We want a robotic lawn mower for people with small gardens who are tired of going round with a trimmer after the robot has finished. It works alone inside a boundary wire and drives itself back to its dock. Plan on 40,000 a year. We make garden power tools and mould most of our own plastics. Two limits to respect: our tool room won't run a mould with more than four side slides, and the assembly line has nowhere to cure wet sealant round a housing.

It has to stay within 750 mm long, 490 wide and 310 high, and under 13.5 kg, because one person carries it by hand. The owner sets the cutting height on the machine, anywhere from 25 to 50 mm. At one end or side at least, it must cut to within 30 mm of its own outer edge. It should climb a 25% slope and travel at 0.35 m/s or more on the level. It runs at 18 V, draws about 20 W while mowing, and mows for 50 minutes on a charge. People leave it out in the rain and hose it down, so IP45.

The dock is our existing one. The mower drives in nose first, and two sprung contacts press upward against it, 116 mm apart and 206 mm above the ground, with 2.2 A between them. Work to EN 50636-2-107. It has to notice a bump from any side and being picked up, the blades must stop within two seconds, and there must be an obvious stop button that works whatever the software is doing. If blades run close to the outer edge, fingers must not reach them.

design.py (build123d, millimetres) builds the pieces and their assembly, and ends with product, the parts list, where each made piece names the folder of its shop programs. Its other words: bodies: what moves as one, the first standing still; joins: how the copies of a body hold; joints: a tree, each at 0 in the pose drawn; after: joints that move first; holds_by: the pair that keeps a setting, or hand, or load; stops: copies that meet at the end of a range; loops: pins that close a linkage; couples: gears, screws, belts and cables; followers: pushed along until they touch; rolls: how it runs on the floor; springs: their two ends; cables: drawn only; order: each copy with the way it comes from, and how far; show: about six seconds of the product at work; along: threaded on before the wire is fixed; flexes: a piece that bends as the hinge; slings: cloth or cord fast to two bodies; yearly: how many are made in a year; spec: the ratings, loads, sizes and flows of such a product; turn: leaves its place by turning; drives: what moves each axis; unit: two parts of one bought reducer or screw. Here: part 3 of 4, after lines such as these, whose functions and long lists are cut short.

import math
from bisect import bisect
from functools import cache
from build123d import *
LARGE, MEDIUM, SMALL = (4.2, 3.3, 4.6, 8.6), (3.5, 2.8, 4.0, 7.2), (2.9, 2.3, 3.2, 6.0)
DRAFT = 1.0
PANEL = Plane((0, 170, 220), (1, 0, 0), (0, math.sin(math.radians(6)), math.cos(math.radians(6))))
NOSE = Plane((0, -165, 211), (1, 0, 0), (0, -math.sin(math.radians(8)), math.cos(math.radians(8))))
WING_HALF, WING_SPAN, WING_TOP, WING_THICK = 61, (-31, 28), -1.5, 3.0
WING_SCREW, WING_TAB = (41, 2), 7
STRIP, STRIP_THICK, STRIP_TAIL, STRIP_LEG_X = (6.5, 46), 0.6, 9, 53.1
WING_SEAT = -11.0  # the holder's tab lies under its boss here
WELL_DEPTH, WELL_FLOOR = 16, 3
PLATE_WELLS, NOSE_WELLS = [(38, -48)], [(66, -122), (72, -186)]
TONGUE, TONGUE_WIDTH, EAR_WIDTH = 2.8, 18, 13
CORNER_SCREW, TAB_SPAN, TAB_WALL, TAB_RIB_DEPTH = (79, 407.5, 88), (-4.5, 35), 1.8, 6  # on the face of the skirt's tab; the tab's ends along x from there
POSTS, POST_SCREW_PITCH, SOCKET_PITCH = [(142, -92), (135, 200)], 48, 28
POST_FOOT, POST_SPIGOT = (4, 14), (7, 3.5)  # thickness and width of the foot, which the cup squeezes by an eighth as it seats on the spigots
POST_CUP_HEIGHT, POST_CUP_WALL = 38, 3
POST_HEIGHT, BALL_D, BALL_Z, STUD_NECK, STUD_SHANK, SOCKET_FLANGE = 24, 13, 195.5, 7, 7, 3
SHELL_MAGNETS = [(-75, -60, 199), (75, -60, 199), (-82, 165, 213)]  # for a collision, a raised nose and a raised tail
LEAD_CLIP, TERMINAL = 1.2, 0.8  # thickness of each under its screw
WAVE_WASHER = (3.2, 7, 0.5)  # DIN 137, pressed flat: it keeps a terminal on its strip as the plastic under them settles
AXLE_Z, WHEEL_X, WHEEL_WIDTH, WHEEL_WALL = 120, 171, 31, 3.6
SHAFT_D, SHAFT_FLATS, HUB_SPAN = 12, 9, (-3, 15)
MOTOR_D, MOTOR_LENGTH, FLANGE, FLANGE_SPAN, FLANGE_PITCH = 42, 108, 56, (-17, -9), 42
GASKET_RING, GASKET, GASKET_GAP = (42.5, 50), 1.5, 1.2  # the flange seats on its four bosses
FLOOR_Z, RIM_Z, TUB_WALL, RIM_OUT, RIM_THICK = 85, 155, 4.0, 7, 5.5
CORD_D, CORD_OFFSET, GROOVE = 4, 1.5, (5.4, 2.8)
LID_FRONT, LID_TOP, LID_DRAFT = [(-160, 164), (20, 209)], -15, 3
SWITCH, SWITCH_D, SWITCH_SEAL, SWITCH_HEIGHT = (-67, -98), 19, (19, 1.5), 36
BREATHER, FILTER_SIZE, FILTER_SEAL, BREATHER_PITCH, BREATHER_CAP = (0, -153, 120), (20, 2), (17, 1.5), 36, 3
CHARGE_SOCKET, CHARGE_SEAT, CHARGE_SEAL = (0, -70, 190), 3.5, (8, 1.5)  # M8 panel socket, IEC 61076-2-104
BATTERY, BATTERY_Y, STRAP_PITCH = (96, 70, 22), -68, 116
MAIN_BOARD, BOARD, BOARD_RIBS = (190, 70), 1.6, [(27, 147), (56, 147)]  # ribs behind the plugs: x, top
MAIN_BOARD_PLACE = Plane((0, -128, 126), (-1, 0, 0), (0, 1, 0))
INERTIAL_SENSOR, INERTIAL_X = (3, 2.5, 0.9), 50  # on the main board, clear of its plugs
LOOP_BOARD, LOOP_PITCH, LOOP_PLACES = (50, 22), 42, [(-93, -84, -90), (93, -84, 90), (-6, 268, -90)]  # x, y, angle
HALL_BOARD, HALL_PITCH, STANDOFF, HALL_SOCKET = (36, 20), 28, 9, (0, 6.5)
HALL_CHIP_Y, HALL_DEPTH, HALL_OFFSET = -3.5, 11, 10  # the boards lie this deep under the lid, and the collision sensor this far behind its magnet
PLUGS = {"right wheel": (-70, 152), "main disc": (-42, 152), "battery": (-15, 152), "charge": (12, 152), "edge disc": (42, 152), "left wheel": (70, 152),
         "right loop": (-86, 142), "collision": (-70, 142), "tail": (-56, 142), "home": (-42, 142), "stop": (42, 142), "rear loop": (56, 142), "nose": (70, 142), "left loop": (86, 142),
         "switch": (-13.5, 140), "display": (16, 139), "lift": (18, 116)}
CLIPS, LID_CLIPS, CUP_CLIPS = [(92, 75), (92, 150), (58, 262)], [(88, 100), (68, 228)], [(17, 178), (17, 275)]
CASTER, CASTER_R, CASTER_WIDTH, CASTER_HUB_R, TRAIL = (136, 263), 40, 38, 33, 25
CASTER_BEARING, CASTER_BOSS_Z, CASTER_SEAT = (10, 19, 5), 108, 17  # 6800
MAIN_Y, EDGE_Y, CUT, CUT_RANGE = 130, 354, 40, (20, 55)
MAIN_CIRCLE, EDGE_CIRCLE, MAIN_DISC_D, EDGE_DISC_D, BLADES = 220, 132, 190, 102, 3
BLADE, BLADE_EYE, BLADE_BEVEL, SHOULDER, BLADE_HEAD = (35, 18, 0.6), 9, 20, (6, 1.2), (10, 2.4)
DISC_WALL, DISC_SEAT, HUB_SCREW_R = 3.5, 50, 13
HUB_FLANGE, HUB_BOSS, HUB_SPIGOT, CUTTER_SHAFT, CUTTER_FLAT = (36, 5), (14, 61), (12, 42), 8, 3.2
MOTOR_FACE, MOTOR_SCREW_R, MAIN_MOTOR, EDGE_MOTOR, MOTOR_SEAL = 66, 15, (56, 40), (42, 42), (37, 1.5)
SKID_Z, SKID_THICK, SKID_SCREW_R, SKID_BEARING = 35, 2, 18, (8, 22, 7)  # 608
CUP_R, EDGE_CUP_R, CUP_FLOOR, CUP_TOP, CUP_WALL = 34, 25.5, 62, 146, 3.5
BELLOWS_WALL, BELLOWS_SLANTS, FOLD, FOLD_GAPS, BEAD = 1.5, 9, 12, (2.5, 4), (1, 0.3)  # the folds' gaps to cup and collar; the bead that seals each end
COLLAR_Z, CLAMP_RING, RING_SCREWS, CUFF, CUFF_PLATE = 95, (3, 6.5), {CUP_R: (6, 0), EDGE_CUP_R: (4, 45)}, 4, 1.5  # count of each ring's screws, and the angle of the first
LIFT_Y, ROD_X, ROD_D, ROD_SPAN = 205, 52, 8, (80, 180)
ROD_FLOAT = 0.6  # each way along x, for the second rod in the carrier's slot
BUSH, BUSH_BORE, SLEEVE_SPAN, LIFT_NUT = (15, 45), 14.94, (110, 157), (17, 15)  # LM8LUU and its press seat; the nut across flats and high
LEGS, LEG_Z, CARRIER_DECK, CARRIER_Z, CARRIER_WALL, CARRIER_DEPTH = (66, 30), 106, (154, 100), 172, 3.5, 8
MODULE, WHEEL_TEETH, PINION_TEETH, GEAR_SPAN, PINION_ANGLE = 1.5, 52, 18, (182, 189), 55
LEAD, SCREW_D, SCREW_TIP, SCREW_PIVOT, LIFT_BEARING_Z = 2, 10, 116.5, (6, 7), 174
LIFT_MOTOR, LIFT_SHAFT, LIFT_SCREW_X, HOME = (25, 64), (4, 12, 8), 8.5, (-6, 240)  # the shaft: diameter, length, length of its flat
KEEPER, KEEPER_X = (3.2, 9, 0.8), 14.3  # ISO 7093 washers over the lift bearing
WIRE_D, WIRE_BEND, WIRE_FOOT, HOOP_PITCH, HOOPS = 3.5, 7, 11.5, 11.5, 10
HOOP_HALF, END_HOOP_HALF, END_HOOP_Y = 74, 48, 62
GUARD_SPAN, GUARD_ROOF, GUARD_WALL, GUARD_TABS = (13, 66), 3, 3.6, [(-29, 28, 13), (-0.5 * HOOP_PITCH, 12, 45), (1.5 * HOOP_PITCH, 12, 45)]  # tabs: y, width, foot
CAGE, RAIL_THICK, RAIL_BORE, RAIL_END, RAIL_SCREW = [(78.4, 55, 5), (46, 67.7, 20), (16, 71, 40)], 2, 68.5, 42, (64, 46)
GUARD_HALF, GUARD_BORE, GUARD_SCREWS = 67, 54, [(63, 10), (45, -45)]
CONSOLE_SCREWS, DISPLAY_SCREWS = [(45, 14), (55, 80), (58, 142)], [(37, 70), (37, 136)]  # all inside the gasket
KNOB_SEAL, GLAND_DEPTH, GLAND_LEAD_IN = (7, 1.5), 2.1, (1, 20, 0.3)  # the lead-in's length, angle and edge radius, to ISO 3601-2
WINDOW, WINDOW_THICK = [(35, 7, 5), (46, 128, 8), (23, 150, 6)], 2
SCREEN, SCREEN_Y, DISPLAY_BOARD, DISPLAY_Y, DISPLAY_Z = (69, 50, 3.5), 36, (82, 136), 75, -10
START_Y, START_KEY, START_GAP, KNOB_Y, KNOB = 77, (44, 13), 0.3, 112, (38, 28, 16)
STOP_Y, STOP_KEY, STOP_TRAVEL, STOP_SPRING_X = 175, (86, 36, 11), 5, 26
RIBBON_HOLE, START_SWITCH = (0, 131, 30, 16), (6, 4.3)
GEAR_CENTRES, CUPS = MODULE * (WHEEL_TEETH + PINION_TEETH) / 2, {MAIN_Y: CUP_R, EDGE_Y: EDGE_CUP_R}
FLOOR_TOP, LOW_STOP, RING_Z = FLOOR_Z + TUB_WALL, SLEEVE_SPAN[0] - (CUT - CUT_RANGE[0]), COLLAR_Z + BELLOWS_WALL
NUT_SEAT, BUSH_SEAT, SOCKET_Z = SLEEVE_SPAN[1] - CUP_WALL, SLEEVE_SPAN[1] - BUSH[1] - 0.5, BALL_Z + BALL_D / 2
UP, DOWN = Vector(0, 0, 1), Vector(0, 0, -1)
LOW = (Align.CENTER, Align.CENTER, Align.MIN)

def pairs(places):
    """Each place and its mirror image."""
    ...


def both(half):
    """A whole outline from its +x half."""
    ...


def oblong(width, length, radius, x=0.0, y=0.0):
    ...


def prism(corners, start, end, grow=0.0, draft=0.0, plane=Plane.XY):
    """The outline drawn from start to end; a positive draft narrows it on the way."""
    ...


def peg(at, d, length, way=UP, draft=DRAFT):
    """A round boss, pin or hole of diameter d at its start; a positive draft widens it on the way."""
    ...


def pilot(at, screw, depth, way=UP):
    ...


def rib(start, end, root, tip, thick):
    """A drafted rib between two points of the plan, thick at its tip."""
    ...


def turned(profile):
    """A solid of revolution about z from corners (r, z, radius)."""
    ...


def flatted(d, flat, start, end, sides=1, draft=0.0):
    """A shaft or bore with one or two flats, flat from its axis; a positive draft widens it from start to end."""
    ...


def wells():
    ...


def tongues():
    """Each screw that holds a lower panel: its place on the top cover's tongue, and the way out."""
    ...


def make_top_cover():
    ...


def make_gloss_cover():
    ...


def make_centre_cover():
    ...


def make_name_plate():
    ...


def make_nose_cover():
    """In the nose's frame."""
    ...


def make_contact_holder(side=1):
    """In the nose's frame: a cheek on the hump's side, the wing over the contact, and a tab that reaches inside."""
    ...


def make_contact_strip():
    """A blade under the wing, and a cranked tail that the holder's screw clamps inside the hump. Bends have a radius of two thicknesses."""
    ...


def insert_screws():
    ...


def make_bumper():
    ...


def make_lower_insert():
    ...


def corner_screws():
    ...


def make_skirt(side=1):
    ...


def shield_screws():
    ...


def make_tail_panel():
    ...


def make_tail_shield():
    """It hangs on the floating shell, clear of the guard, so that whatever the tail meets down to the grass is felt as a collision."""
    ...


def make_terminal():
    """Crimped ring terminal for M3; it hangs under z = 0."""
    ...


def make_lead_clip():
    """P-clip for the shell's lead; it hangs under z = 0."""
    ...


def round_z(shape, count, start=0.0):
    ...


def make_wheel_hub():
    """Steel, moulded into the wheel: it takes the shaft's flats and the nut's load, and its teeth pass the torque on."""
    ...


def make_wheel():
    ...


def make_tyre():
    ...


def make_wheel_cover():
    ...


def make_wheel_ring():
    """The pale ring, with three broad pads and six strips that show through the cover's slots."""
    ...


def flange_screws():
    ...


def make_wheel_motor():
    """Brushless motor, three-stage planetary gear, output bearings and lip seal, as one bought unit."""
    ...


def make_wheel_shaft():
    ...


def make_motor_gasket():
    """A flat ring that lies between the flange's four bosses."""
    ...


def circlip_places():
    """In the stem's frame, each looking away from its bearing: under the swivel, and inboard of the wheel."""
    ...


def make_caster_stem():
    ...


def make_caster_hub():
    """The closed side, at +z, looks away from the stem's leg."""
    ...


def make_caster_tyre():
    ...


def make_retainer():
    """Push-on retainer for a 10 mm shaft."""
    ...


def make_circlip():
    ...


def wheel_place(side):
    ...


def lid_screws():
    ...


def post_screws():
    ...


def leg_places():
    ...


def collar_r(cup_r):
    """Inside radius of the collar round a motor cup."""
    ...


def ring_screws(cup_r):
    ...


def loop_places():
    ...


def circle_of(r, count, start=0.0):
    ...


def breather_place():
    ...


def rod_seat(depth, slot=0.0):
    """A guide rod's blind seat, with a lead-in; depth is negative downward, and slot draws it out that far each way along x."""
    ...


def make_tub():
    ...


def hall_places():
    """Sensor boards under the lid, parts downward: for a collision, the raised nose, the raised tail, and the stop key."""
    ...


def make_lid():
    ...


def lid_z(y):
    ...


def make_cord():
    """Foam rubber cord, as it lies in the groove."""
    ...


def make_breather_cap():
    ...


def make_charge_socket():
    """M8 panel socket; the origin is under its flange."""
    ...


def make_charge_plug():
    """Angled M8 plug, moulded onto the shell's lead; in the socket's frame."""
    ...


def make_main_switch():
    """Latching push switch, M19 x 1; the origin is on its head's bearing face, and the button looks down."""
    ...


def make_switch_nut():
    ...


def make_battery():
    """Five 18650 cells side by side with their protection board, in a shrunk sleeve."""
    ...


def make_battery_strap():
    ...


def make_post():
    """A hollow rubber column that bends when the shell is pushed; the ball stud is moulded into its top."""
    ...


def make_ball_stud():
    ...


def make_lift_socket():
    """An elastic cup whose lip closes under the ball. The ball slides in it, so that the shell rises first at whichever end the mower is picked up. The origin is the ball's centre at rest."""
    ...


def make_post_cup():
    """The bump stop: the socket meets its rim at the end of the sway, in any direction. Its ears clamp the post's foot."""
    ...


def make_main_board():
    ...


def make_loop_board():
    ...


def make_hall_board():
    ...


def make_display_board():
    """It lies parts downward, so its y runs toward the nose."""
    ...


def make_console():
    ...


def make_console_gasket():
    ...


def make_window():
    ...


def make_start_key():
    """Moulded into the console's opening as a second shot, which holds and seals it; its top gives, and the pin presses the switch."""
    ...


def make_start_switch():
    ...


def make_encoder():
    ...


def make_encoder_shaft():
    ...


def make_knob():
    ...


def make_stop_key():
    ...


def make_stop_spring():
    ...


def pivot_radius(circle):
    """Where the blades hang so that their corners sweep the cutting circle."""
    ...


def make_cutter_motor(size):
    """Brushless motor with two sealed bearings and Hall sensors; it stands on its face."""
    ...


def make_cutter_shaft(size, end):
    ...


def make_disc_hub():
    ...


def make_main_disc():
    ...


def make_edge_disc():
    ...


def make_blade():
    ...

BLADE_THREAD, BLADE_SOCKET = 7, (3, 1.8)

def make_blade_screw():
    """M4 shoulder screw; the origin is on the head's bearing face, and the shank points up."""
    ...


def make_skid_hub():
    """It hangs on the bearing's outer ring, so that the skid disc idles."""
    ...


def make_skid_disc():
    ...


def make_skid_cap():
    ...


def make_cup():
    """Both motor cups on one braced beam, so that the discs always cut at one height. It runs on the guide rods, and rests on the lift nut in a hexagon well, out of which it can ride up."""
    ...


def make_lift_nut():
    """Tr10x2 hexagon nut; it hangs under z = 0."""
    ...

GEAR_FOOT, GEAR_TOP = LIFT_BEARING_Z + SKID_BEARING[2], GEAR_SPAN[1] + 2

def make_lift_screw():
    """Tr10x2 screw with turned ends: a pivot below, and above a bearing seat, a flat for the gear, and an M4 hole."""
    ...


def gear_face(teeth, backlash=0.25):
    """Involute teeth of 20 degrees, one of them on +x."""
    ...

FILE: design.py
def make_lift_gear():
    low, high = GEAR_SPAN
    rim = MODULE * (WHEEL_TEETH / 2 - 1.25) - 3
    with BuildPart() as gear:
        extrude(Pos(0, 0, low) * gear_face(WHEEL_TEETH), high - low, UP)
        add(turned([(0, low), (rim, low), (rim - 0.2, high - 3), (0, high - 3)]), mode=Mode.SUBTRACT)
        add(turned([(0, GEAR_FOOT), (6, GEAR_FOOT), (6.1, low), (7, high - 3), (7, high), (6.8, GEAR_TOP), (0, GEAR_TOP)]))
        add(flatted(CUTTER_SHAFT + 0.03, CUTTER_FLAT + 0.02, GEAR_SPAN[0], GEAR_TOP, draft=0.55).fuse(flatted(CUTTER_SHAFT + 0.03, CUTTER_FLAT + 0.02, GEAR_FOOT, GEAR_SPAN[0])), mode=Mode.SUBTRACT)
    return gear.part


PINION_FOOT = CARRIER_Z + LIFT_SHAFT[1] - LIFT_SHAFT[2]


def make_lift_pinion():
    """Its flange runs under the gear's teeth, so that it can't come off the shaft."""
    low, high = GEAR_SPAN
    rim = MODULE * (PINION_TEETH / 2 - 1.25) - 2.6
    with BuildPart() as pinion:
        extrude(Pos(0, 0, low - 0.5) * gear_face(PINION_TEETH), high - low + 1, UP)
        add(peg((0, 0, low - 2.5), MODULE * (PINION_TEETH + 2) + 1, 2, draft=0))
        add(turned([(0, low - 2.5), (rim, low - 2.5), (rim - 0.2, high - 2.5), (0, high - 2.5)]), mode=Mode.SUBTRACT)
        add(peg((0, 0, PINION_FOOT), 9, high - PINION_FOOT - 2))
        add(flatted(3.92, 1.46, PINION_FOOT, high + 0.5), mode=Mode.SUBTRACT)
    return pinion.part


def make_lift_motor():
    """25 mm gearmotor with an encoder at its rear; its face lies at z = 0."""
    d, length = LIFT_MOTOR
    with BuildPart() as motor:
        add(turned([(2.03, 2.5), (3.5, 2.5), (3.5, 0), (d / 2, 0), (d / 2, -22), (d / 2 - 0.3, -22), (d / 2 - 0.3, -length), (0, -length), (0, -10), (2.03, -10)]))
        add([peg((s * LIFT_SCREW_X, 0, 0), 3, 6, DOWN, 0) for s in (1, -1)], mode=Mode.SUBTRACT)
    return motor.part


def make_lift_shaft():
    with BuildPart() as shaft:
        add(peg((0, 0, -9.95), LIFT_SHAFT[0], PINION_FOOT - CARRIER_Z + 9.95, draft=0))
        add(flatted(LIFT_SHAFT[0], 1.5, PINION_FOOT - CARRIER_Z, LIFT_SHAFT[1]))
    return shaft.part

def home_place():
    return Pos(*HOME, CARRIER_Z - 3) * Rot(0, 180, 0)


def lift_place():
    """The lift screw's frame: the pinion lies on its -y."""
    return Pos(0, LIFT_Y) * Rot(0, 0, PINION_ANGLE)


def make_carrier():
    """A ribbed deck on four hollow legs: it holds the guide rods, the lift screw's bearing and the lift motor."""
    w, top, (_, bearing_d, width) = CARRIER_WALL, CARRIER_Z + CARRIER_WALL, SKID_BEARING
    deck, foot, half = oblong(*CARRIER_DECK, 14, 0, LIFT_Y + 3), top - CARRIER_DEPTH, CARRIER_DECK[0] / 2
    sensors = [(home_place() * Pos(s * HALL_PITCH / 2, 0)).position for s in (1, -1)]
    keepers, rods = [(lift_place() * Pos(s * KEEPER_X, 0, GEAR_FOOT)).position for s in (1, -1)], pairs([(ROD_X, LIFT_Y)])
    with BuildPart() as carrier:
        add(prism(deck, top, foot, draft=-DRAFT))
        add(prism(deck, CARRIER_Z, foot - 1, -2.8, -DRAFT), mode=Mode.SUBTRACT)
        add([rib((1 - half, LIFT_Y + s * 15.5), (half - 1, LIFT_Y + s * 15.5), top - 1, foot, 2) for s in (1, -1)])
        add([peg((x, y, LEG_Z), 14.6, top - LEG_Z) for x, y in leg_places()] + [peg((x, y, top), ROD_D + 7, ROD_SPAN[1] + 3 - top, draft=-DRAFT) for x, y in rods])
        add([peg((0, LIFT_Y, top), bearing_d + 6, LIFT_BEARING_Z + width - top, draft=-DRAFT), *(peg(p, SMALL[3], top + 2 - p.Z, draft=0) for p in sensors)])
        add([peg(at, SMALL[3], GEAR_FOOT - top, DOWN) for at in keepers])
        holes = [pilot(at, SMALL, GEAR_FOOT - CARRIER_Z, DOWN) for at in keepers] + [pilot(p, SMALL, top + 2 - p.Z) for p in sensors]
        holes += [peg((x, y, LEG_Z + 3), 9, top - LEG_Z).fuse(peg((x, y, LEG_Z), LARGE[2], 3, draft=0)) for x, y in leg_places()]
        # A round seat on the first rod locates the carrier, and a slot on the second clocks it
        holes += [Pos(x, y, CARRIER_Z) * rod_seat(ROD_SPAN[1] + 0.5 - CARRIER_Z, slot) for (x, y), slot in zip(rods, (0, ROD_FLOAT))]
        r = bearing_d / 2 - 0.03
        holes += [Pos(0, LIFT_Y) * turned([(0, CARRIER_Z), (r - 1.6, CARRIER_Z), (r - 1.6, LIFT_BEARING_Z), (r, LIFT_BEARING_Z), (r, LIFT_BEARING_Z + width - 0.5), (r + 0.4, LIFT_BEARING_Z + width), (0, LIFT_BEARING_Z + width)])]
        holes += [lift_place() * peg((x, -GEAR_CENTRES, CARRIER_Z), d, w) for x, d in ((0, 7.15), (LIFT_SCREW_X, 3.3), (-LIFT_SCREW_X, 3.3))]
        add(holes, mode=Mode.SUBTRACT)
    return carrier.part


def bellows_line(cup_r):
    """The bellows' inner face: the flange on the tub's collar, the folds, and the cuff that turns in under the cup."""
    inner, cuff = cup_r + FOLD_GAPS[0], CUP_FLOOR + BELLOWS_WALL
    folds = [(inner + FOLD * (1 - k % 2), RING_Z - k * (RING_Z - cuff) / BELLOWS_SLANTS) for k in range(BELLOWS_SLANTS)]
    return [(collar_r(cup_r) + TUB_WALL - 1.2, RING_Z), *folds, (cup_r + 1, cuff), (cup_r - CUFF, cuff)]


def make_bellows(cup_r=CUP_R):
    """Flange and cuff have the full wall. The slants are thinner, so that the carriage's own weight draws them out."""
    line = [Vector(*p) for p in bellows_line(cup_r)]
    normals = [UP.cross(b - a).normalized() for a, b in zip(line, line[1:])]
    shifts = [normals[0], *((a + b).normalized() * min(1 / (a + b).normalized().dot(a), 1.9) for a, b in zip(normals, normals[1:])), normals[-1]]
    outside = [p + s * BELLOWS_WALL for p, s in zip(line, shifts)]
    with BuildPart() as bellows:
        add(turned([(p.X, p.Y) for p in line + outside[::-1]]))
    return bellows.part


def make_bellows_ring(cup_r=CUP_R):
    """Screwed down from inside the tub, it clamps the bellows' flange on the collar's bead."""
    r, (thick, high) = collar_r(cup_r), CLAMP_RING
    with BuildPart() as ring:
        add(turned([(r - 1, 0), (r + TUB_WALL + 1, 0), (r + TUB_WALL + 0.9, thick), (r + 1.6, thick), (r + 1.5, high), (r - 0.85, high)]))
        add([peg((x, y, 0), 7, thick, draft=-2) for x, y in ring_screws(cup_r)])
        add([peg((x, y, 0), SMALL[2], thick) for x, y in ring_screws(cup_r)], mode=Mode.SUBTRACT)
    return ring.part


def cuff_holes():
    """x, y, diameter: round the disc's hub, and for the motor's screws."""
    return [(0, 0, HUB_BOSS[0] + 2), *((x, y, 4.3) for x, y in circle_of(MOTOR_SCREW_R, 3, 90))]


def make_cuff_plate(cup_r=CUP_R):
    """Under the motor's screws, it clamps the bellows' cuff on the cup's bead."""
    with BuildPart() as plate:
        with BuildSketch():
            Circle(cup_r)
            for x, y, d in cuff_holes():
                with Locations((x, y)):
                    Circle(d / 2, mode=Mode.SUBTRACT)
        extrude(amount=CUFF_PLATE)
    return plate.part


def make_edge_bellows():
    return make_bellows(EDGE_CUP_R)


def make_edge_ring():
    return make_bellows_ring(EDGE_CUP_R)


def make_edge_plate():
    return make_cuff_plate(EDGE_CUP_R)


def cage_outline():
    return both([*((x, -y, r) for x, y, r in CAGE[::-1]), *CAGE])


def rail_screws():
    return pairs([(RAIL_SCREW[0], s * RAIL_SCREW[1]) for s in (1, -1)])


def make_guard():
    """The hood over the edge disc: walls front and rear, tabs at its open sides, and a collar up to the tub."""
    (foot, roof), w = GUARD_SPAN, GUARD_WALL
    top = roof + GUARD_ROOF
    with BuildPart() as guard:
        add(prism(cage_outline(), roof, foot, w + 0.4, 0.6))
        add(prism(cage_outline(), roof, foot, 0.4, -0.6), mode=Mode.SUBTRACT)
        kept = [prism(oblong(2 * GUARD_HALF, 200, 0), roof, foot, draft=0.6), *(prism(oblong(200, width, 0, 0, y), roof, z, draft=DRAFT) for y, width, z in GUARD_TABS)]
        add(kept[0].fuse(*kept[1:]), mode=Mode.INTERSECT)
        add(prism(cage_outline(), roof, top, w + 0.4, DRAFT))
        # The collar, and bosses for the cage's inserts
        add([peg((0, 0, top), 2 * GUARD_BORE + 6.4, FLOOR_Z - 1 - top, draft=-DRAFT), *(peg((x, y, top), 11, 6.5, draft=-DRAFT) for x, y in rail_screws())])
        holes = [peg((0, 0, roof), 2 * GUARD_BORE, FLOOR_Z - roof), *(peg((x, y, roof), LARGE[2], GUARD_ROOF) for x, y in pairs(GUARD_SCREWS))]
        add(holes + [peg((x, y, roof), 5.04, 10, draft=-0.55) for x, y in rail_screws()], mode=Mode.SUBTRACT)
    return guard.part


def hoop_places():
    return [(k - (HOOPS - 1) / 2) * HOOP_PITCH for k in range(HOOPS)]


def hoop_corners(half):
    low = WIRE_FOOT + WIRE_D / 2
    return [(-half, 0, GUARD_SPAN[1] - 0.2), (-half, 0, low), (half, 0, low), (half, 0, GUARD_SPAN[1] - 0.2)]


def make_guard_hoop(half=HOOP_HALF):
    """One bar of the cage: down one side, under the blades and up the other. The gaps of 8 let the grass in and keep a finger out."""
    corners = hoop_corners(half)
    with BuildPart() as hoop:
        with BuildLine() as path:
            FilletPolyline(*corners, radius=WIRE_BEND)
        with BuildSketch(Plane(corners[0])):
            Circle(WIRE_D / 2)
        sweep(path=path.line)
    return hoop.part


def make_end_hoop():
    return make_guard_hoop(END_HOOP_HALF)


def rail_holes():
    """x, y, diameter: for the hoops' ends and for two screws."""
    ends = [*((HOOP_HALF, y) for y in hoop_places()), *((END_HOOP_HALF, s * END_HOOP_Y) for s in (1, -1))]
    return [*((x, y, WIRE_D + 0.1) for x, y in ends), *((x, y, 4.5) for x, y in rail_screws() if x > 0)]


def make_guard_rail():
    """The hoops are welded into two of these; the cage comes off with four screws for a change of blades."""
    with BuildPart() as rail:
        add(prism(cage_outline(), 0, RAIL_THICK) & prism(oblong(100, 200, 0, RAIL_END + 50), 0, RAIL_THICK))
        add(peg((0, 0, 0), 2 * RAIL_BORE, RAIL_THICK, draft=0), mode=Mode.SUBTRACT)
        fillet(rail.edges().filter_by(Axis.Z).group_by(Axis.X)[0], 1.5)
        add([peg((x, y, 0), d, RAIL_THICK, draft=0) for x, y, d in rail_holes()], mode=Mode.SUBTRACT)
    return rail.part


# ---------------------------------------------------------------- Standard parts
def make_tapping_screw(d, length):
    with BuildPart() as screw:
        add(turned([(0, -length), (0.1 * d, -length), (d / 2, 0.8 * d - length), (d / 2, 0), (0.95 * d, 0), (0.95 * d, 0.48 * d), (0.62 * d, 0.83 * d), (0, 0.83 * d)]))
        add(round_z(prism(oblong(d, 0.22 * d, 0), 0.4 * d, d), 4)[:2], mode=Mode.SUBTRACT)
    return screw.part


def make_button_screw(d, length):
    """ISO 7380."""
    with BuildPart() as screw:
        add(turned([(0, -length), (d / 2, -length), (d / 2, 0), (0.95 * d, 0), (0.95 * d, 0.1 * d), (0.75 * d, 0.38 * d), (0.45 * d, 0.55 * d), (0, 0.55 * d)]))
        add(prism(circle_of(0.36 * d, 6), 0.2 * d, d), mode=Mode.SUBTRACT)
    return screw.part


def make_ring(bore, outside, height):
    with BuildPart() as ring:
        Cylinder(outside / 2, height, align=LOW)
        if bore:
            Cylinder(bore / 2, height, align=LOW, mode=Mode.SUBTRACT)
    return ring.part


def make_o_ring(bore, cord):
    with BuildPart() as ring:
        Torus((bore + cord) / 2, cord / 2)
    return ring.part


def make_insert():
    """Brass insert M4 x 8."""
    with BuildPart() as insert:
        add(turned([(2, 0), (2.5, 0), (2.5, -8), (2, -8)]))
    return insert.part


def make_bearing(size):
    """Inner ring, and outer ring with its seals, which lie a little below the faces."""
    bore, outside, width = size
    race, land = bore + 0.32 * (outside - bore), outside / 2 - 1.2
    half = [(race / 2 + 0.05, 0.3), (land, 0.3), (land, 0), (outside / 2, 0)]
    with BuildPart() as outer:
        add(turned([*half, *((r, width - z) for r, z in half[::-1])]))
    return make_ring(bore, race, width), outer.part


def make_lock_nut():
    """ISO 7040 M8."""
    with BuildPart() as nut:
        add(prism(circle_of(7.5, 6), 0, 6.8))
        add(peg((0, 0, 6.8), 12.2, 2.4, draft=-20))
        Cylinder(4, 30, mode=Mode.SUBTRACT)
    return nut.part


def make_thin_nut():
    """ISO 4035 M8 x 1."""
    with BuildPart() as nut:
        add(prism(circle_of(7.5, 6), 0, 4))
        Cylinder(4, 30, mode=Mode.SUBTRACT)
    return nut.part


def make_screen():
    with BuildPart() as screen:
        Box(*SCREEN, align=LOW)
    return screen.part


def make_inertial_sensor():
    with BuildPart() as sensor:
        Box(*INERTIAL_SENSOR, align=LOW)
    return sensor.part


# ---------------------------------------------------------------- Where things go
def driven(at, way):
    """A screw whose head bears at this point, with its shank that way."""
    return Plane(at, z_dir=-Vector(way)).location


SIDES = {"right": -1, "left": 1}
WHEELS = [wheel_place(s) for s in SIDES.values()]
CASTERS = [Pos(s * CASTER[0], CASTER[1]) for s in SIDES.values()]
ROLLERS = [c * Pos(0, TRAIL, CASTER_R) * Rot(0, -90, 0) for c in CASTERS]
MAIN, EDGE, LEAD_SCREW, LIFT = Pos(0, MAIN_Y), Pos(0, EDGE_Y), lift_place(), lift_place() * Pos(0, -GEAR_CENTRES, CARRIER_Z)
PIVOTS = [axis * Rot(0, 0, k * 360 / BLADES) * Pos(pivot_radius(circle), 0, CUT) for axis, circle in ((MAIN, MAIN_CIRCLE), (EDGE, EDGE_CIRCLE)) for k in range(BLADES)]
STRIPS = [NOSE.location * Pos(0, WING_SCREW[1]) * Rot(0, 0, a) for a in (0, 180)]
DISPLAY_TOP, TERMINAL_Z = DISPLAY_Z + BOARD, WING_SEAT - WING_THICK - STRIP_THICK
WAVE_WASHERS = [p * Pos(WING_SCREW[0], 0, TERMINAL_Z - TERMINAL - WAVE_WASHER[2]) for p in STRIPS]
HALLS, ON_PANEL = [*hall_places(), home_place()], PANEL.location
STEM_BEARINGS = [c * Pos(0, 0, z) for c in CASTERS for z in (CASTER_BOSS_Z, RIM_Z - CASTER_BEARING[2])]
ROLLER_BEARINGS = [r * Rot(a, 0, 0) * Pos(0, 0, CASTER_SEAT - CASTER_BEARING[2]) for r in ROLLERS for a in (180, 0)]
# Circlips take the thrust toward the stem's bends. The push-on retainers sit at its two ends, where the load pushes them the way they lock
RETAINERS, CIRCLIPS = [*(c * Pos(0, 0, RIM_Z) for c in CASTERS), *(r * Pos(0, 0, CASTER_SEAT) for r in ROLLERS)], [c * p for c in CASTERS for p in circlip_places()]
INSERTS = [*(p * Pos(0, 0, SHOULDER[1]) for p in PIVOTS), *(EDGE * Pos(x, y, GUARD_SPAN[1]) for x, y in rail_screws())]
CLIP_PLACE = Plane(wells()[-2][0] - NOSE.z_dir * WELL_FLOOR, (1, 0, 0), NOSE.z_dir).location
BALLS = [Pos(x, y, BALL_Z) for x, y in pairs(POSTS)]
on_board = lambda place, pitch: [place * driven((s * pitch / 2, 0, BOARD), DOWN) for s in (1, -1)]
well_screws = [driven(at - way * WELL_FLOOR, way) for at, way in wells()]
well_screws[-2] = CLIP_PLACE * driven((0, 0, -LEAD_CLIP), UP)
# Each kind of screw, by what it holds
SCREWS = {
    "Chassis screw": {
        "lid": [driven((x, y, RIM_Z + TUB_WALL), DOWN) for x, y in lid_screws()],
        "posts": [driven((x, y, RIM_Z + POST_SPIGOT[1] + POST_CUP_WALL), DOWN) for x, y in post_screws()],
        "carrier": [driven((x, y, LEG_Z + 3), DOWN) for x, y in leg_places()],
        "strap": [driven((x, y, FLOOR_TOP + BATTERY[2] + 3), DOWN) for x, y in pairs([(STRAP_PITCH / 2, BATTERY_Y)])],
        "guard": [EDGE * driven((x, y, GUARD_SPAN[1]), UP) for x, y in pairs(GUARD_SCREWS)]},
    "Flange screw": {side: [place * driven((x, y, FLANGE_SPAN[1]), DOWN) for x, y in flange_screws()] for side, place in zip(SIDES, WHEELS)},
    "Shell screw": {
        "covers": well_screws[:-2 * len(NOSE_WELLS)],
        "nose": well_screws[-2 * len(NOSE_WELLS):],
        **{name: [driven(at - way * TONGUE, way) for at, way in tongues() if way.dot(Vector(out)) > 0] for name, out in (("left", (1, 0)), ("right", (-1, 0)), ("tail", (0, 1)), ("bumper", (0, -1)))},
        "insert": [driven(at - way * TONGUE, way) for at, way in insert_screws()],
        "console": [ON_PANEL * driven((x, v, LID_TOP - TUB_WALL), UP) for x, v in pairs(CONSOLE_SCREWS)],
        "shield": [driven(at - way * TONGUE, way) for at, way in shield_screws()],
        "corners": [driven(at - way * TAB_WALL, way) for at, way in corner_screws()]},
    "Mount screw": {"sockets": [b * driven((0, s * SOCKET_PITCH / 2, BALL_D / 2 - SOCKET_FLANGE), UP) for b in BALLS for s in (1, -1)]},  # short, as the roof is low over the rear sockets
    "Small screw": {
        "breather": [breather_place() * driven((s * BREATHER_PITCH / 2, 0, BREATHER_CAP), DOWN) for s in (1, -1)],
        "loops": [s for p in loop_places() for s in on_board(p, LOOP_PITCH)],
        "sensors": [s for p in hall_places() for s in on_board(p, HALL_PITCH)],
        "home": on_board(home_place(), HALL_PITCH),
        "rings": [Pos(0, y) * driven((*at, RING_Z + CLAMP_RING[0]), DOWN) for y, cup_r in CUPS.items() for at in ring_screws(cup_r)],
        "keepers": [LEAD_SCREW * driven((s * KEEPER_X, 0, GEAR_FOOT + KEEPER[2]), DOWN) for s in (1, -1)],
        "skid": [MAIN * driven((x, y, SKID_Z - SKID_THICK - 2.2), UP) for x, y in circle_of(SKID_SCREW_R, 3)]},
    "Terminal screw": {"wings": [p * driven((0, 0, 0), UP) for p in WAVE_WASHERS]},
    "Board screw": {"display": [ON_PANEL * driven((x, v, DISPLAY_Z), UP) for x, v in pairs(DISPLAY_SCREWS)]},
    "Motor screw": {name: [axis * driven((x, y, CUP_FLOOR - CUFF_PLATE), UP) for x, y in circle_of(MOTOR_SCREW_R, 3, 90)] for name, axis in (("main", MAIN), ("edge", EDGE))},
    "Hub screw": {
        **{name: [axis * driven((x, y, DISC_SEAT - DISC_WALL), UP) for x, y in circle_of(HUB_SCREW_R, 3, 60)] for name, axis in (("main", MAIN), ("edge", EDGE))},
        "main shaft": [MAIN * driven((0, 0, SKID_Z - 1), UP)], "edge shaft": [EDGE * driven((0, 0, HUB_SPIGOT[1] - 1), UP)], "gear": [LEAD_SCREW * driven((0, 0, GEAR_TOP + 1), DOWN)]},
    "Cage screw": {"cage": [EDGE * driven((x, y, GUARD_SPAN[1] - RAIL_THICK), UP) for x, y in rail_screws()]},
    "Lift motor screw": {"lift": [LIFT * driven((s * LIFT_SCREW_X, 0, CARRIER_WALL), DOWN) for s in (1, -1)]},
}


def screw_places(kind):
    return [place for group in SCREWS[kind].values() for place in group]


def screws(kind, *groups):
    """The names of the screws of that kind in those groups."""
    uses = [use for use, group in SCREWS[kind].items() for _ in group]
    return [f"{kind}-{k}" for k, use in enumerate(uses, 1) if use in groups]


def copies(piece, *numbers):
    return [f"{piece}-{n}" for n in numbers]


def put(names, way=None, travel=60):
    step = {"put": [names] if isinstance(names, str) else list(names)}
    return step | {"from": [round(v, 4) for v in way], "travel": travel} if way else step


def group(name, *steps):
    return {"group": name, "steps": list(steps)}


def lead(d, colour, *points):
    """A cable through points (x, y, z) on the chassis, or (body, x, y, z)."""
    bodies, at = [p[0] if len(p) == 4 else "chassis" for p in points], [Vector(*p[-3:]) for p in points]
    ways = [((at[min(k + 1, len(at) - 1)] - p).normalized() if at[k + 1:] else Vector()) + ((p - at[k - 1]).normalized() if k else Vector()) for k, p in enumerate(at)]
    return {"d": d, "finish": f"{colour} plastic", "through": [[b, [round(v, 1) for v in p], [round(v, 3) for v in w.normalized()]] for b, p, w in zip(bodies, at, ways)]}


def plug(name):
    """A cable's start in its plug on the main board."""
    x, z = PLUGS[name]
    return [(x, MAIN_BOARD_PLACE.origin.Y + out, z) for out in (BOARD, 24)]


def spot(place, x=0.0, y=0.0, z=0.0):
    return tuple((place * Pos(x, y, z)).position)


if __name__ == "__main__":
    wheel, wheel_hub, tyre, wheel_cover, wheel_ring = make_wheel(), make_wheel_hub(), make_tyre(), make_wheel_cover(), make_wheel_ring()
    wheel_motor, wheel_shaft, motor_gasket, circlip, terminal = make_wheel_motor(), make_wheel_shaft(), make_motor_gasket(), make_circlip(), make_terminal()
    stem, caster_hub, caster_tyre, retainer, (caster_inner, caster_outer), (inner_608, outer_608) = make_caster_stem(), make_caster_hub(), make_caster_tyre(), make_retainer(), make_bearing(CASTER_BEARING), make_bearing(SKID_BEARING)
    post, post_cup, stud, lift_socket, strip, hub, blade, blade_screw, stop_spring = make_post(), make_post_cup(), make_ball_stud(), make_lift_socket(), make_contact_strip(), make_disc_hub(), make_blade(), make_blade_screw(), make_stop_spring()
    loop_board, hall_board, lock_nut, rod, bush = make_loop_board(), make_hall_board(), make_lock_nut(), make_ring(0, ROD_D, ROD_SPAN[1] - ROD_SPAN[0]), make_ring(ROD_D + 0.04, *BUSH)
    rail, hoop, end_hoop = make_guard_rail(), make_guard_hoop(), make_end_hoop()
    magnet, wheel_washer, shaft_washer, keeper, motor_seal = make_ring(0, 10, 5), make_ring(8.4, 16, 1.6), make_ring(4.3, 12, 1), make_ring(*KEEPER), make_o_ring(*MOTOR_SEAL)
    wave_washer, terminal_screw, mount_screw = make_ring(*WAVE_WASHER), make_tapping_screw(2.9, 13), make_tapping_screw(3.5, 10)
    chassis_screw, flange_screw, shell_screw, small_screw, board_screw = (make_tapping_screw(*size) for size in ((4.2, 16), (4.2, 22), (3.5, 13), (2.9, 9.5), (2.9, 8)))
    motor_screw, hub_screw, cage_screw, lift_motor_screw, insert = make_button_screw(4, 12), make_button_screw(4, 8), make_button_screw(4, 10), make_button_screw(3, 8), make_insert()
    assembly = Compound(children=[
        Pos() * make_tub(),  # Tub-1
        Pos() * make_lid(),  # Lid-1
        Pos(0, 0, RIM_Z - GROOVE[1] / 2) * make_cord(),  # Sealing cord-1
        breather_place() * Pos(0, 0, -FILTER_SIZE[1] - 0.4 * FILTER_SEAL[1]) * make_o_ring(*FILTER_SEAL),  # Breather seal-1
        breather_place() * Pos(0, 0, -FILTER_SIZE[1]) * make_ring(0, *FILTER_SIZE),  # Breather filter-1
        breather_place() * make_breather_cap(),  # Breather cap-1
        Pos(CHARGE_SOCKET) * Pos(0, 0, -0.4 * CHARGE_SEAL[1]) * make_o_ring(*CHARGE_SEAL),  # Charge seal-1
        Pos(CHARGE_SOCKET) * make_charge_socket(),  # Charge socket-1
        Pos(CHARGE_SOCKET) * Pos(0, 0, -CHARGE_SEAT - 4) * make_thin_nut(),  # Charge nut-1
        Pos(CHARGE_SOCKET) * make_charge_plug(),  # Charge plug-1
        Pos(*SWITCH, FLOOR_Z + 0.4 * SWITCH_SEAL[1]) * make_o_ring(*SWITCH_SEAL),  # Switch seal-1
        Pos(*SWITCH, FLOOR_Z) * make_main_switch(),  # Main switch-1
        Pos(*SWITCH, FLOOR_TOP) * make_switch_nut(),  # Switch nut-1
        Pos(0, BATTERY_Y, FLOOR_TOP) * make_battery(),  # Battery-1
        Pos(0, BATTERY_Y, FLOOR_TOP + BATTERY[2]) * make_battery_strap(),  # Battery strap-1
        MAIN_BOARD_PLACE.location * make_main_board(),  # Main board-1
        MAIN_BOARD_PLACE.location * Pos(INERTIAL_X, 0, BOARD) * make_inertial_sensor(),  # Inertial sensor-1
        *[p * loop_board for p in loop_places()],  # Loop board
        *[p * hall_board for p in HALLS],  # Hall board
        *[p * Pos(0, 0, FLANGE_SPAN[0] - (GASKET + GASKET_GAP) / 2) * motor_gasket for p in WHEELS],  # Motor gasket
        *[p * wheel_motor for p in WHEELS],  # Wheel gearmotor
        *[p * wheel_shaft for p in WHEELS],  # Wheel shaft
        *[p * wheel_hub for p in WHEELS],  # Wheel hub
        *[p * wheel for p in WHEELS],  # Wheel
        *[p * tyre for p in WHEELS],  # Tyre
        *[p * Pos(0, 0, HUB_SPAN[1]) * wheel_washer for p in WHEELS],  # Wheel washer
        *[p * Pos(0, 0, HUB_SPAN[1] + 1.6) * lock_nut for p in WHEELS],  # Wheel nut
        *[p * wheel_ring for p in WHEELS],  # Wheel ring
        *[p * wheel_cover for p in WHEELS],  # Wheel cover
        *[p * stem for p in CASTERS],  # Caster stem
        *[p * caster_hub for p in ROLLERS],  # Caster hub
        *[p * caster_tyre for p in ROLLERS],  # Caster tyre
        *[p * caster_inner for p in STEM_BEARINGS + ROLLER_BEARINGS],  # Caster bearing inner
        *[p * caster_outer for p in STEM_BEARINGS + ROLLER_BEARINGS],  # Caster bearing outer
        *[p * retainer for p in RETAINERS],  # Retainer
        *[p * circlip for p in CIRCLIPS],  # Circlip
        MAIN * make_bellows(),  # Bellows-1
        EDGE * make_edge_bellows(),  # Edge bellows-1
        MAIN * Pos(0, 0, RING_Z) * make_bellows_ring(),  # Bellows ring-1
        EDGE * Pos(0, 0, RING_Z) * make_edge_ring(),  # Edge ring-1
        MAIN * Pos(0, 0, CUP_FLOOR - CUFF_PLATE) * make_cuff_plate(),  # Cuff plate-1
        EDGE * Pos(0, 0, CUP_FLOOR - CUFF_PLATE) * make_edge_plate(),  # Edge plate-1
        *[Pos(s * ROD_X, LIFT_Y, ROD_SPAN[0]) * rod for s in (1, -1)],  # Guide rod
        *[Pos(s * ROD_X, LIFT_Y, BUSH_SEAT) * bush for s in (1, -1)],  # Linear bearing
        Pos() * make_cup(),  # Motor cup-1
        Pos(HOME[0], HOME[1] + HALL_CHIP_Y, CUP_TOP - 2) * make_ring(0, 10, 3),  # Home magnet-1
        Pos(0, LIFT_Y, NUT_SEAT) * make_lift_nut(),  # Lift nut-1
        LEAD_SCREW * make_lift_screw(),  # Lift screw-1
        Pos() * make_carrier(),  # Carrier-1
        *[LEAD_SCREW * Pos(s * KEEPER_X, 0, GEAR_FOOT) * keeper for s in (1, -1)],  # Keeper washer
        LEAD_SCREW * make_lift_gear(),  # Lift gear-1
        LEAD_SCREW * Pos(0, -GEAR_CENTRES) * make_lift_pinion(),  # Lift pinion-1
        LIFT * make_lift_motor(),  # Lift gearmotor-1
        LIFT * make_lift_shaft(),  # Lift motor shaft-1
        *[p * inner_608 for p in (LEAD_SCREW * Pos(0, 0, LIFT_BEARING_Z), MAIN * Pos(0, 0, SKID_Z))],  # Bearing inner
        *[p * outer_608 for p in (LEAD_SCREW * Pos(0, 0, LIFT_BEARING_Z), MAIN * Pos(0, 0, SKID_Z))],  # Bearing outer
        *[p * shaft_washer for p in (MAIN * Pos(0, 0, SKID_Z - 1), EDGE * Pos(0, 0, HUB_SPIGOT[1] - 1), LEAD_SCREW * Pos(0, 0, GEAR_TOP))],  # Shaft washer
        *[p * Pos(0, 0, MOTOR_FACE - 0.4 * MOTOR_SEAL[1]) * motor_seal for p in (MAIN, EDGE)],  # Motor seal
        MAIN * make_cutter_motor(MAIN_MOTOR),  # Main motor-1
        MAIN * make_cutter_shaft(MAIN_MOTOR, SKID_Z),  # Main shaft-1
        EDGE * make_cutter_motor(EDGE_MOTOR),  # Edge motor-1
        EDGE * make_cutter_shaft(EDGE_MOTOR, HUB_SPIGOT[1]),  # Edge shaft-1
        *[p * hub for p in (MAIN, EDGE)],  # Disc hub
        MAIN * make_main_disc(),  # Main disc-1
        EDGE * make_edge_disc(),  # Edge disc-1
        *[p * Rot(180, 0, 0) * insert for p in INSERTS],  # Brass insert
        *[p * blade for p in PIVOTS],  # Blade
        *[p * blade_screw for p in PIVOTS],  # Blade screw
        MAIN * make_skid_hub(),  # Skid hub-1
        MAIN * Pos(0, 0, SKID_Z - SKID_THICK) * make_skid_disc(),  # Skid disc-1
        MAIN * Pos(0, 0, SKID_Z - SKID_THICK) * make_skid_cap(),  # Skid cap-1
        EDGE * make_guard(),  # Edge guard-1
        *[EDGE * Pos(0, 0, GUARD_SPAN[1] - RAIL_THICK) * Rot(0, 0, a) * rail for a in (0, 180)],  # Guard rail
        *[EDGE * Pos(0, y) * hoop for y in hoop_places()],  # Guard hoop
        *[EDGE * Pos(0, s * END_HOOP_Y) * end_hoop for s in (1, -1)],  # End hoop
        ON_PANEL * make_console(),  # Console-1
        ON_PANEL * Pos(0, 0, LID_TOP) * make_console_gasket(),  # Console gasket-1
        ON_PANEL * make_window(),  # Screen window-1
        ON_PANEL * Pos(0, DISPLAY_Y, DISPLAY_TOP) * Rot(180, 0, 0) * make_display_board(),  # Display board-1
        ON_PANEL * Pos(0, SCREEN_Y, DISPLAY_TOP) * make_screen(),  # Screen-1
        ON_PANEL * Pos(0, START_Y, DISPLAY_TOP) * make_start_switch(),  # Start switch-1
        ON_PANEL * Pos(0, START_Y) * make_start_key(),  # Start key-1
        ON_PANEL * Pos(0, KNOB_Y, DISPLAY_TOP) * make_encoder(),  # Encoder-1

        ON_PANEL * Pos(0, KNOB_Y, DISPLAY_TOP) * make_encoder_shaft(),  # Encoder shaft-1
        ON_PANEL * Pos(0, KNOB_Y, KNOB_SEAL[1] / 2 - GLAND_DEPTH) * make_o_ring(*KNOB_SEAL),  # Knob seal-1
        ON_PANEL * Pos(0, KNOB_Y, WINDOW_THICK + 0.6) * make_knob(),  # Selector knob-1
        ON_PANEL * Pos(0, STOP_Y) * make_stop_key(),  # Stop key-1
        *[ON_PANEL * Pos(s * STOP_SPRING_X, STOP_Y, LID_TOP) * stop_spring for s in (1, -1)],  # Stop spring
        *[p * magnet for p in (*map(Pos, SHELL_MAGNETS), ON_PANEL * Pos(0, STOP_Y, LID_TOP + STOP_TRAVEL + 0.5))],  # Magnet
        *[Pos(x, y, RIM_Z) * post for x, y in pairs(POSTS)],  # Shell post
        *[Pos(x, y, RIM_Z) * post_cup for x, y in pairs(POSTS)],  # Post cup
        *[p * stud for p in BALLS],  # Ball stud
        *[p * lift_socket for p in BALLS],  # Lift socket
        Pos() * make_top_cover(),  # Top cover-1
        Pos() * make_gloss_cover(),  # Gloss cover-1
        Pos() * make_centre_cover(),  # Centre cover-1
        Pos() * make_name_plate(),  # Name plate-1
        NOSE.location * make_nose_cover(),  # Nose cover-1
        NOSE.location * make_contact_holder(1),  # Left contact holder-1
        NOSE.location * make_contact_holder(-1),  # Right contact holder-1
        *[p * strip for p in STRIPS],  # Contact strip
        *[p * Pos(WING_SCREW[0], 0, TERMINAL_Z) * terminal for p in STRIPS],  # Ring terminal
        *[p * wave_washer for p in WAVE_WASHERS],  # Wave washer
        CLIP_PLACE * make_lead_clip(),  # Lead clip-1
        Pos() * make_bumper(),  # Bumper-1
        Pos() * make_lower_insert(),  # Lower insert-1
        Pos() * make_skirt(1),  # Left skirt-1
        Pos() * make_skirt(-1),  # Right skirt-1
        Pos() * make_tail_panel(),  # Tail panel-1
        Pos() * make_tail_shield(),  # Tail shield-1
        *[p * chassis_screw for p in screw_places("Chassis screw")],  # Chassis screw
        *[p * flange_screw for p in screw_places("Flange screw")],  # Flange screw
        *[p * shell_screw for p in screw_places("Shell screw")],  # Shell screw
        *[p * mount_screw for p in screw_places("Mount screw")],  # Mount screw
        *[p * small_screw for p in screw_places("Small screw")],  # Small screw
        *[p * terminal_screw for p in screw_places("Terminal screw")],  # Terminal screw
        *[p * board_screw for p in screw_places("Board screw")],  # Board screw
        *[p * motor_screw for p in screw_places("Motor screw")],  # Motor screw
        *[p * hub_screw for p in screw_places("Hub screw")],  # Hub screw
        *[p * cage_screw for p in screw_places("Cage screw")],  # Cage screw
        *[p * lift_motor_screw for p in screw_places("Lift motor screw")],  # Lift motor screw
    ])


def made(name, material, finish, **words):
    return {name: {"folder": name.lower().replace(" ", "_"), "material": material, "finish": finish, **words}}


def bought(name, what, finish=None, material=None, grams=None, **words):
    return {name: {"bought": what, **{k: v for k, v in (("finish", finish), ("material", material), ("grams", grams)) if v}, **words}}


def thread(d, pitch, start, end, male=False):
    return {"male": male, "d": d, "pitch": pitch, "from": list(start), "to": list(end)}


GREY, GLOSS, BLACK, TYRE, STAINLESS = "#6a6b6d plastic", "#484c54 plastic", "#232426 plastic", "#2c2c2d rubber", "stainless steel 304"
WHEEL_UNIT = "brushless motor 42 mm with 169:1 planetary gear, 18 V 20 W, 4.5 N m, Hall sensors and lip seal"
MAIN_UNIT, EDGE_UNIT = "brushless motor 56 mm, 18 V 40 W, 0.15 N m, with Hall sensors", "brushless motor 42 mm, 18 V 25 W, 0.08 N m, with Hall sensors"
LIFT_UNIT, SCREW_UNIT, ENCODER_UNIT = "DC geared motor 25 mm with Hall encoder, 18 V 2 W, 170 rpm, 0.06 N m", "trapezoidal lead screw Tr10x2 with hexagon nut", "rotary encoder EC11 with detents, push switch and sealed shaft"
CASTER_UNIT, BEARING_UNIT = "sealed ball bearing 6800-2RS, 10 x 19 x 5", "sealed ball bearing 608-2RS, 8 x 22 x 7"
MOTOR_THREADS = [thread(4, 0.7, (x, y, MOTOR_FACE), (x, y, MOTOR_FACE + 8)) for x, y in circle_of(MOTOR_SCREW_R, 3, 90)]
OUT, NORMAL = {side: (s, 0, 0) for side, s in SIDES.items()}, PANEL.z_dir
FRONT, BACK = (0, -1, 0), (0, 1, 0)
SOCKETS, BARS = copies("Lift socket", 1, 2, 3, 4), copies("Guard hoop", *range(1, HOOPS + 1)) + copies("End hoop", 1, 2)


def caster_steps(n, side):
    """A caster: its wheel is built on the stem, which then goes up into the tub's boss."""
    inner, outer = (3 + 2 * n, 4 + 2 * n)
    rings = lambda k: [f"Caster bearing inner-{k}", f"Caster bearing outer-{k}"]
    return [group(f"{side} roller", put(f"Caster hub-{n}"), put(f"Caster tyre-{n}", (-1, 0, 0)), put(rings(inner), (1, 0, 0)), put(rings(outer), (-1, 0, 0))),
            group(f"{side} caster", put(f"Caster stem-{n}"), {"put": copies("Circlip", 2 * n - 1, 2 * n), "in_place": "opened"}, put(f"@{side} roller", (-1, 0, 0)), put(f"Retainer-{n + 2}", (-1, 0, 0))),
            put(f"@{side} caster", DOWN, 90), put(f"Retainer-{n}", UP)]


def wheel_steps(n, side):
    return [group(f"{side} tyred wheel", put(f"Wheel hub-{n}"), put(f"Wheel-{n}", OUT[side]), put(f"Tyre-{n}", OUT[side])), put(f"@{side} tyred wheel", OUT[side]),
            *(put(f"{piece}-{n}", OUT[side]) for piece in ("Wheel washer", "Wheel nut", "Wheel ring", "Wheel cover"))]


def disc_steps(n, name):
    blades = range(BLADES * n - 2, BLADES * n + 1)
    return [group(f"{name} disc set", put(f"{name.title()} disc-1"), put(copies("Brass insert", *blades), DOWN), put(f"Disc hub-{n}", UP), put(screws("Hub screw", name), DOWN), put(copies("Blade", *blades), DOWN), put(copies("Blade screw", *blades), DOWN)),
            put(f"@{name} disc set", DOWN)]


def charging_leads(n, colour):
    """One pole: from the main board in a loop to the lid's socket, and from the end of the shell's lead to its contact strip's terminal."""
    s, (x, z), (cx, cy, cz) = 1 - 2 * n, PLUGS["charge"], CHARGE_SOCKET
    loop = [(x, MAIN_BOARD_PLACE.origin.Y + BOARD, z), (x, -104, z), (8, -70, 134), (6, -30, 126), (4, -12, 146), (2, -36, 160), (cx, cy + 6, cz - 27), (cx, cy, cz - 9)]
    return [lead(2, colour, *((px - 2 * s, py, pz) for px, py, pz in loop)), lead(2, colour, SHELL_LEAD[-1], *(("shell", *spot(STRIPS[n], WING_SCREW[0] - back, 0, TERMINAL_Z - 1.9)) for back in (22, 13)))]


def to_sensor(place, socket=HALL_SOCKET):
    """A cable's end in the socket at the edge of a small board."""
    return [spot(place, socket[0], socket[1] + out, BOARD + 1.8) for out in (11, 0)]


def along_floor(s):
    """Over a wheel motor, and back through the clips on that side of the floor."""
    low = FLOOR_TOP + 9
    return [(s * x, y, z) for x, y, z in ((80, -60, 150), (96, 0, 147), (96, 45, 120), (*CLIPS[0], low), (*CLIPS[1], low), (84, 188, low), (76, 212, low), (76, 238, low + 1), (61, 251, low), (*CLIPS[2], low))]


def front_loop(x):
    """A service loop in front of a wheel motor, for a sensor under the front of the lid."""
    return [(x, y, z) for y, z in ((-74, 128), (-42, 128), (-30, 146), (-52, 157), (-84, 158), (-92, 167))]


def lid_loop(s, drop=0):
    """A service loop behind a wheel motor, and up into the lid's first clip on that side."""
    x, y = LID_CLIPS[0]
    return [(s * x, y, z) for x, y, z in ((56, -60, 150), (62, 0, 149), (62, 34, 130), (62, 50, 106), (66, 67, 118), (74, 71, 160), (85, 80, 190), (x, y, lid_z(y) - 9 - drop))]


def under_lid(drop=0):
    """On along the lid's left side, over the lift, and under the lid's last rib."""
    x, y = LID_CLIPS[1]
    return [*lid_loop(1, drop), (80, 150, 194 - drop), (69, 195, 191 - drop), (x, y, lid_z(y) - 9 - drop), (66, 255, 183 - drop), (52, 277, 176 - drop)]


RIBBON = [*plug("display"), *under_lid(), (22, 294, 172), *(spot(ON_PANEL, *RIBBON_HOLE[:2], z) for z in (-26, DISPLAY_Z))]
# A loop under the nose lets the shell be raised far enough to reach the plug, and the clip takes the pull off the terminals
SHELL_LEAD = [spot(Pos(CHARGE_SOCKET), 22, 0, 18.5), (40, -82, 203), (38, -106, 190), (30, -135, 179), (22, -162, 166), (12, -176, 142), (22, -186, 118), (46, -203, 118), ("shell", *spot(CLIP_PLACE, -10, -16, -7)),
              *(("shell", *spot(CLIP_PLACE, -10, y, -3.5)) for y in (-5, 5)), ("shell", 54, -168, 156), ("shell", 30, -161, 169), ("shell", 6, -154, 177), ("shell", 0, -152, 191)]
ON_BEAM = [(17, 96, CUP_TOP + 3.5), *((x, y, CUP_TOP + 2.7) for x, y in CUP_CLIPS), (15, 322, CUP_TOP + 4.5), (11, 340, CUP_TOP - 3), (10, 343, 122), (10, 343, MOTOR_FACE + EDGE_MOTOR[1] - 3)]
MOTOR_END = WHEEL_X + FLANGE_SPAN[0] - MOTOR_LENGTH
product = {
    "name": "Robotic lawn mower with edge disc",
    "yearly": 40000,
    "pieces": {
        **made("Top cover", "ASA", GREY), **made("Gloss cover", "ASA", GLOSS), **made("Centre cover", "ASA", GREY), **made("Name plate", "ASA", GLOSS), **made("Nose cover", "ASA", GREY),
        **made("Left contact holder", "ASA", "#4a4b4d plastic"), **made("Right contact holder", "ASA", "#4a4b4d plastic"), **made("Contact strip", "phosphor bronze", "phosphor bronze"),
        **made("Bumper", "ASA", GREY), **made("Lower insert", "ASA", GREY), **made("Left skirt", "ASA", GREY), **made("Right skirt", "ASA", GREY), **made("Tail panel", "ASA", GREY), **made("Tail shield", "PP-GF30", BLACK),
        **made("Shell post", "rubber EPDM", "black rubber"), **made("Ball stud", "PA6-GF30", BLACK), **made("Post cup", "PA6-GF30", BLACK), **made("Lift socket", "TPU", BLACK),
        **made("Tub", "PP-GF30", BLACK), **made("Lid", "PP-GF30", BLACK), **made("Breather cap", "PP-GF30", BLACK), **made("Battery strap", "PP-GF30", BLACK), **made("Motor gasket", "rubber EPDM", "black rubber"),
        **made("Wheel", "PP-GF30", "#38393a plastic"), **made("Wheel hub", "sintered steel", "zinc steel"), **made("Tyre", "TPE", TYRE), **made("Wheel cover", "ASA", GREY), **made("Wheel ring", "ASA", "#c4c5c6 plastic"),
        **made("Caster stem", "mild steel S235", "zinc steel"), **made("Caster hub", "PP-GF30", "#38393a plastic"), **made("Caster tyre", "TPE", TYRE),
        **made("Motor cup", "PA6-GF30", BLACK), **made("Carrier", "PA6-GF30", "#e6e2d0 plastic"), **made("Bellows", "rubber EPDM", "black rubber"), **made("Edge bellows", "rubber EPDM", "black rubber"),
        **made("Bellows ring", "PA6-GF30", BLACK), **made("Edge ring", "PA6-GF30", BLACK), **made("Cuff plate", STAINLESS, "stainless steel"), **made("Edge plate", STAINLESS, "stainless steel"),
        **made("Guard rail", STAINLESS, "stainless steel"), **made("Guard hoop", STAINLESS, "stainless steel"), **made("End hoop", STAINLESS, "stainless steel"),
        **made("Lift gear", "PA6-GF30", BLACK), **made("Lift pinion", "acetal (POM)", "white plastic"),
        **made("Disc hub", "sintered steel", "zinc steel", threads=[thread(4, 0.7, (x, y, DISC_SEAT), (x, y, DISC_SEAT + HUB_FLANGE[1])) for x, y in circle_of(HUB_SCREW_R, 3, 60)]),
        **made("Main disc", "PA6-GF30", BLACK), **made("Edge disc", "PA6-GF30", BLACK), **made("Blade", "spring steel", "steel"),
        **made("Blade screw", "bolt steel 23MnB4", "zinc steel", threads=[thread(4, 0.7, (0, 0, SHOULDER[1] + 0.9), (0, 0, SHOULDER[1] + BLADE_THREAD), True)]),
        **made("Skid hub", "PA6-GF30", BLACK), **made("Skid disc", "aluminium 5052-H32", "aluminium"), **made("Skid cap", "PA6-GF30", BLACK), **made("Edge guard", "PP-GF30", BLACK),
        **made("Console", "ASA", "#3a3b3e plastic"), **made("Console gasket", "foam", "black rubber"), **made("Screen window", "PC", "#1b2028 plastic"), **made("Start key", "TPE", "#55575b plastic"),
        **made("Selector knob", "ASA", BLACK), **made("Stop key", "ASA", "#e0382a plastic"), **made("Stop spring", "stainless steel 304", "stainless steel"),
        **made("Main board", "FR4", "green plastic"), **made("Display board", "FR4", "green plastic"), **made("Loop board", "FR4", "green plastic"), **made("Hall board", "FR4", "green plastic"),
        **bought("Wheel gearmotor", WHEEL_UNIT, "aluminium", "steel", 760), **bought("Wheel shaft", WHEEL_UNIT, "steel", "steel", 55, threads=[thread(8, 1.25, (0, 0, HUB_SPAN[1]), (0, 0, HUB_SPAN[1] + 12.5), True)]),
        **bought("Main motor", MAIN_UNIT, "zinc steel", "steel", 495, threads=MOTOR_THREADS), **bought("Main shaft", MAIN_UNIT, "steel", "steel", 34, threads=[thread(4, 0.7, (0, 0, SKID_Z + 0.4), (0, 0, SKID_Z + 12))]),
        **bought("Edge motor", EDGE_UNIT, "zinc steel", "steel", 290, threads=MOTOR_THREADS), **bought("Edge shaft", EDGE_UNIT, "steel", "steel", 32, threads=[thread(4, 0.7, (0, 0, HUB_SPIGOT[1] + 0.4), (0, 0, HUB_SPIGOT[1] + 12))]),
        **bought("Lift gearmotor", LIFT_UNIT, "zinc steel", "steel", 95, threads=[thread(3, 0.5, (s * LIFT_SCREW_X, 0, 0), (s * LIFT_SCREW_X, 0, -6)) for s in (1, -1)]), **bought("Lift motor shaft", LIFT_UNIT, "steel", "steel", 3),
        **bought("Lift screw", SCREW_UNIT, "steel", "steel", 42, threads=[thread(4, 0.7, (0, 0, GEAR_TOP - 0.4), (0, 0, GEAR_TOP - 12))]), **bought("Lift nut", SCREW_UNIT, "brass", "brass", 23),
        **bought("Battery", "lithium-ion pack 18 V 2 Ah, five 18650 cells with protection board and thermistor", "blue plastic", "plastic", 370),
        **bought("Inertial sensor", "six-axis inertial sensor, 3 x 2.5 mm, 3.3 V", "black plastic", "plastic", 0.02),
        **bought("Screen", "colour TFT module 2.8 inch QVGA, 3.3 V 0.3 W", "black plastic", "glass", 22), **bought("Start switch", "tactile switch 6 x 6", "black plastic", "plastic", 0.3),
        **bought("Encoder", ENCODER_UNIT, "zinc steel", "steel", 4), **bought("Encoder shaft", ENCODER_UNIT, "aluminium", "aluminium", 1.5),
        **bought("Sealing cord", "EPDM foam sealing cord 4 mm", "grey rubber", "foam", 10), **bought("Breather filter", "porous PE breather filter 20 x 2", "white plastic", "HDPE", 0.4),
        **bought("Charge socket", "M8 panel socket, 3 poles, 4 A, IP67", "chrome", "brass", 9, threads=[thread(8, 1, (0, 0, 0), (0, 0, -9), True), thread(8, 1, (0, 0, 4), (0, 0, 10), True)]),
        **bought("Charge plug", "M8 angled plug, 3 poles, 4 A, IP67, moulded on its lead", "black plastic", "plastic", 18, threads=[thread(8, 1, (0, 0, 4), (0, 0, 10))]),
        **bought("Charge nut", "ISO4035 M8x1"), **bought("Charge seal", "ORING 8x1.5"), **bought("Knob seal", "ORING 7x1.5"), **bought("Breather seal", "ORING 17x1.5"),
        **bought("Main switch", "latching push switch M19, two poles, 24 V 10 A, IP67, with its lead", "stainless steel", STAINLESS, 32, threads=[thread(SWITCH_D, 1, (0, 0, 1.5), (0, 0, 18), True)]),
        **bought("Switch nut", "panel nut M19x1", "chrome", "brass", 3.5, threads=[thread(SWITCH_D, 1, (0, 0, 0), (0, 0, 3))]), **bought("Switch seal", "ORING 19x1.5"),
        **bought("Ring terminal", "crimped ring terminal M3, tinned", "zinc steel", "copper", 0.6), **bought("Lead clip", "nylon P-clip for a 4.5 mm cable", "black plastic", "PA6", 0.4),
        **bought("Circlip", "circlip DIN 471 10 x 1, stainless", "stainless steel", "stainless spring steel 301", 0.4, flexible=True), **bought("Linear bearing", "linear ball bearing LM8LUU, 8 x 15 x 45", "steel", "steel", 31),
        **bought("Caster bearing inner", CASTER_UNIT, "steel", "steel", 1.6), **bought("Caster bearing outer", CASTER_UNIT, "steel", "steel", 4),
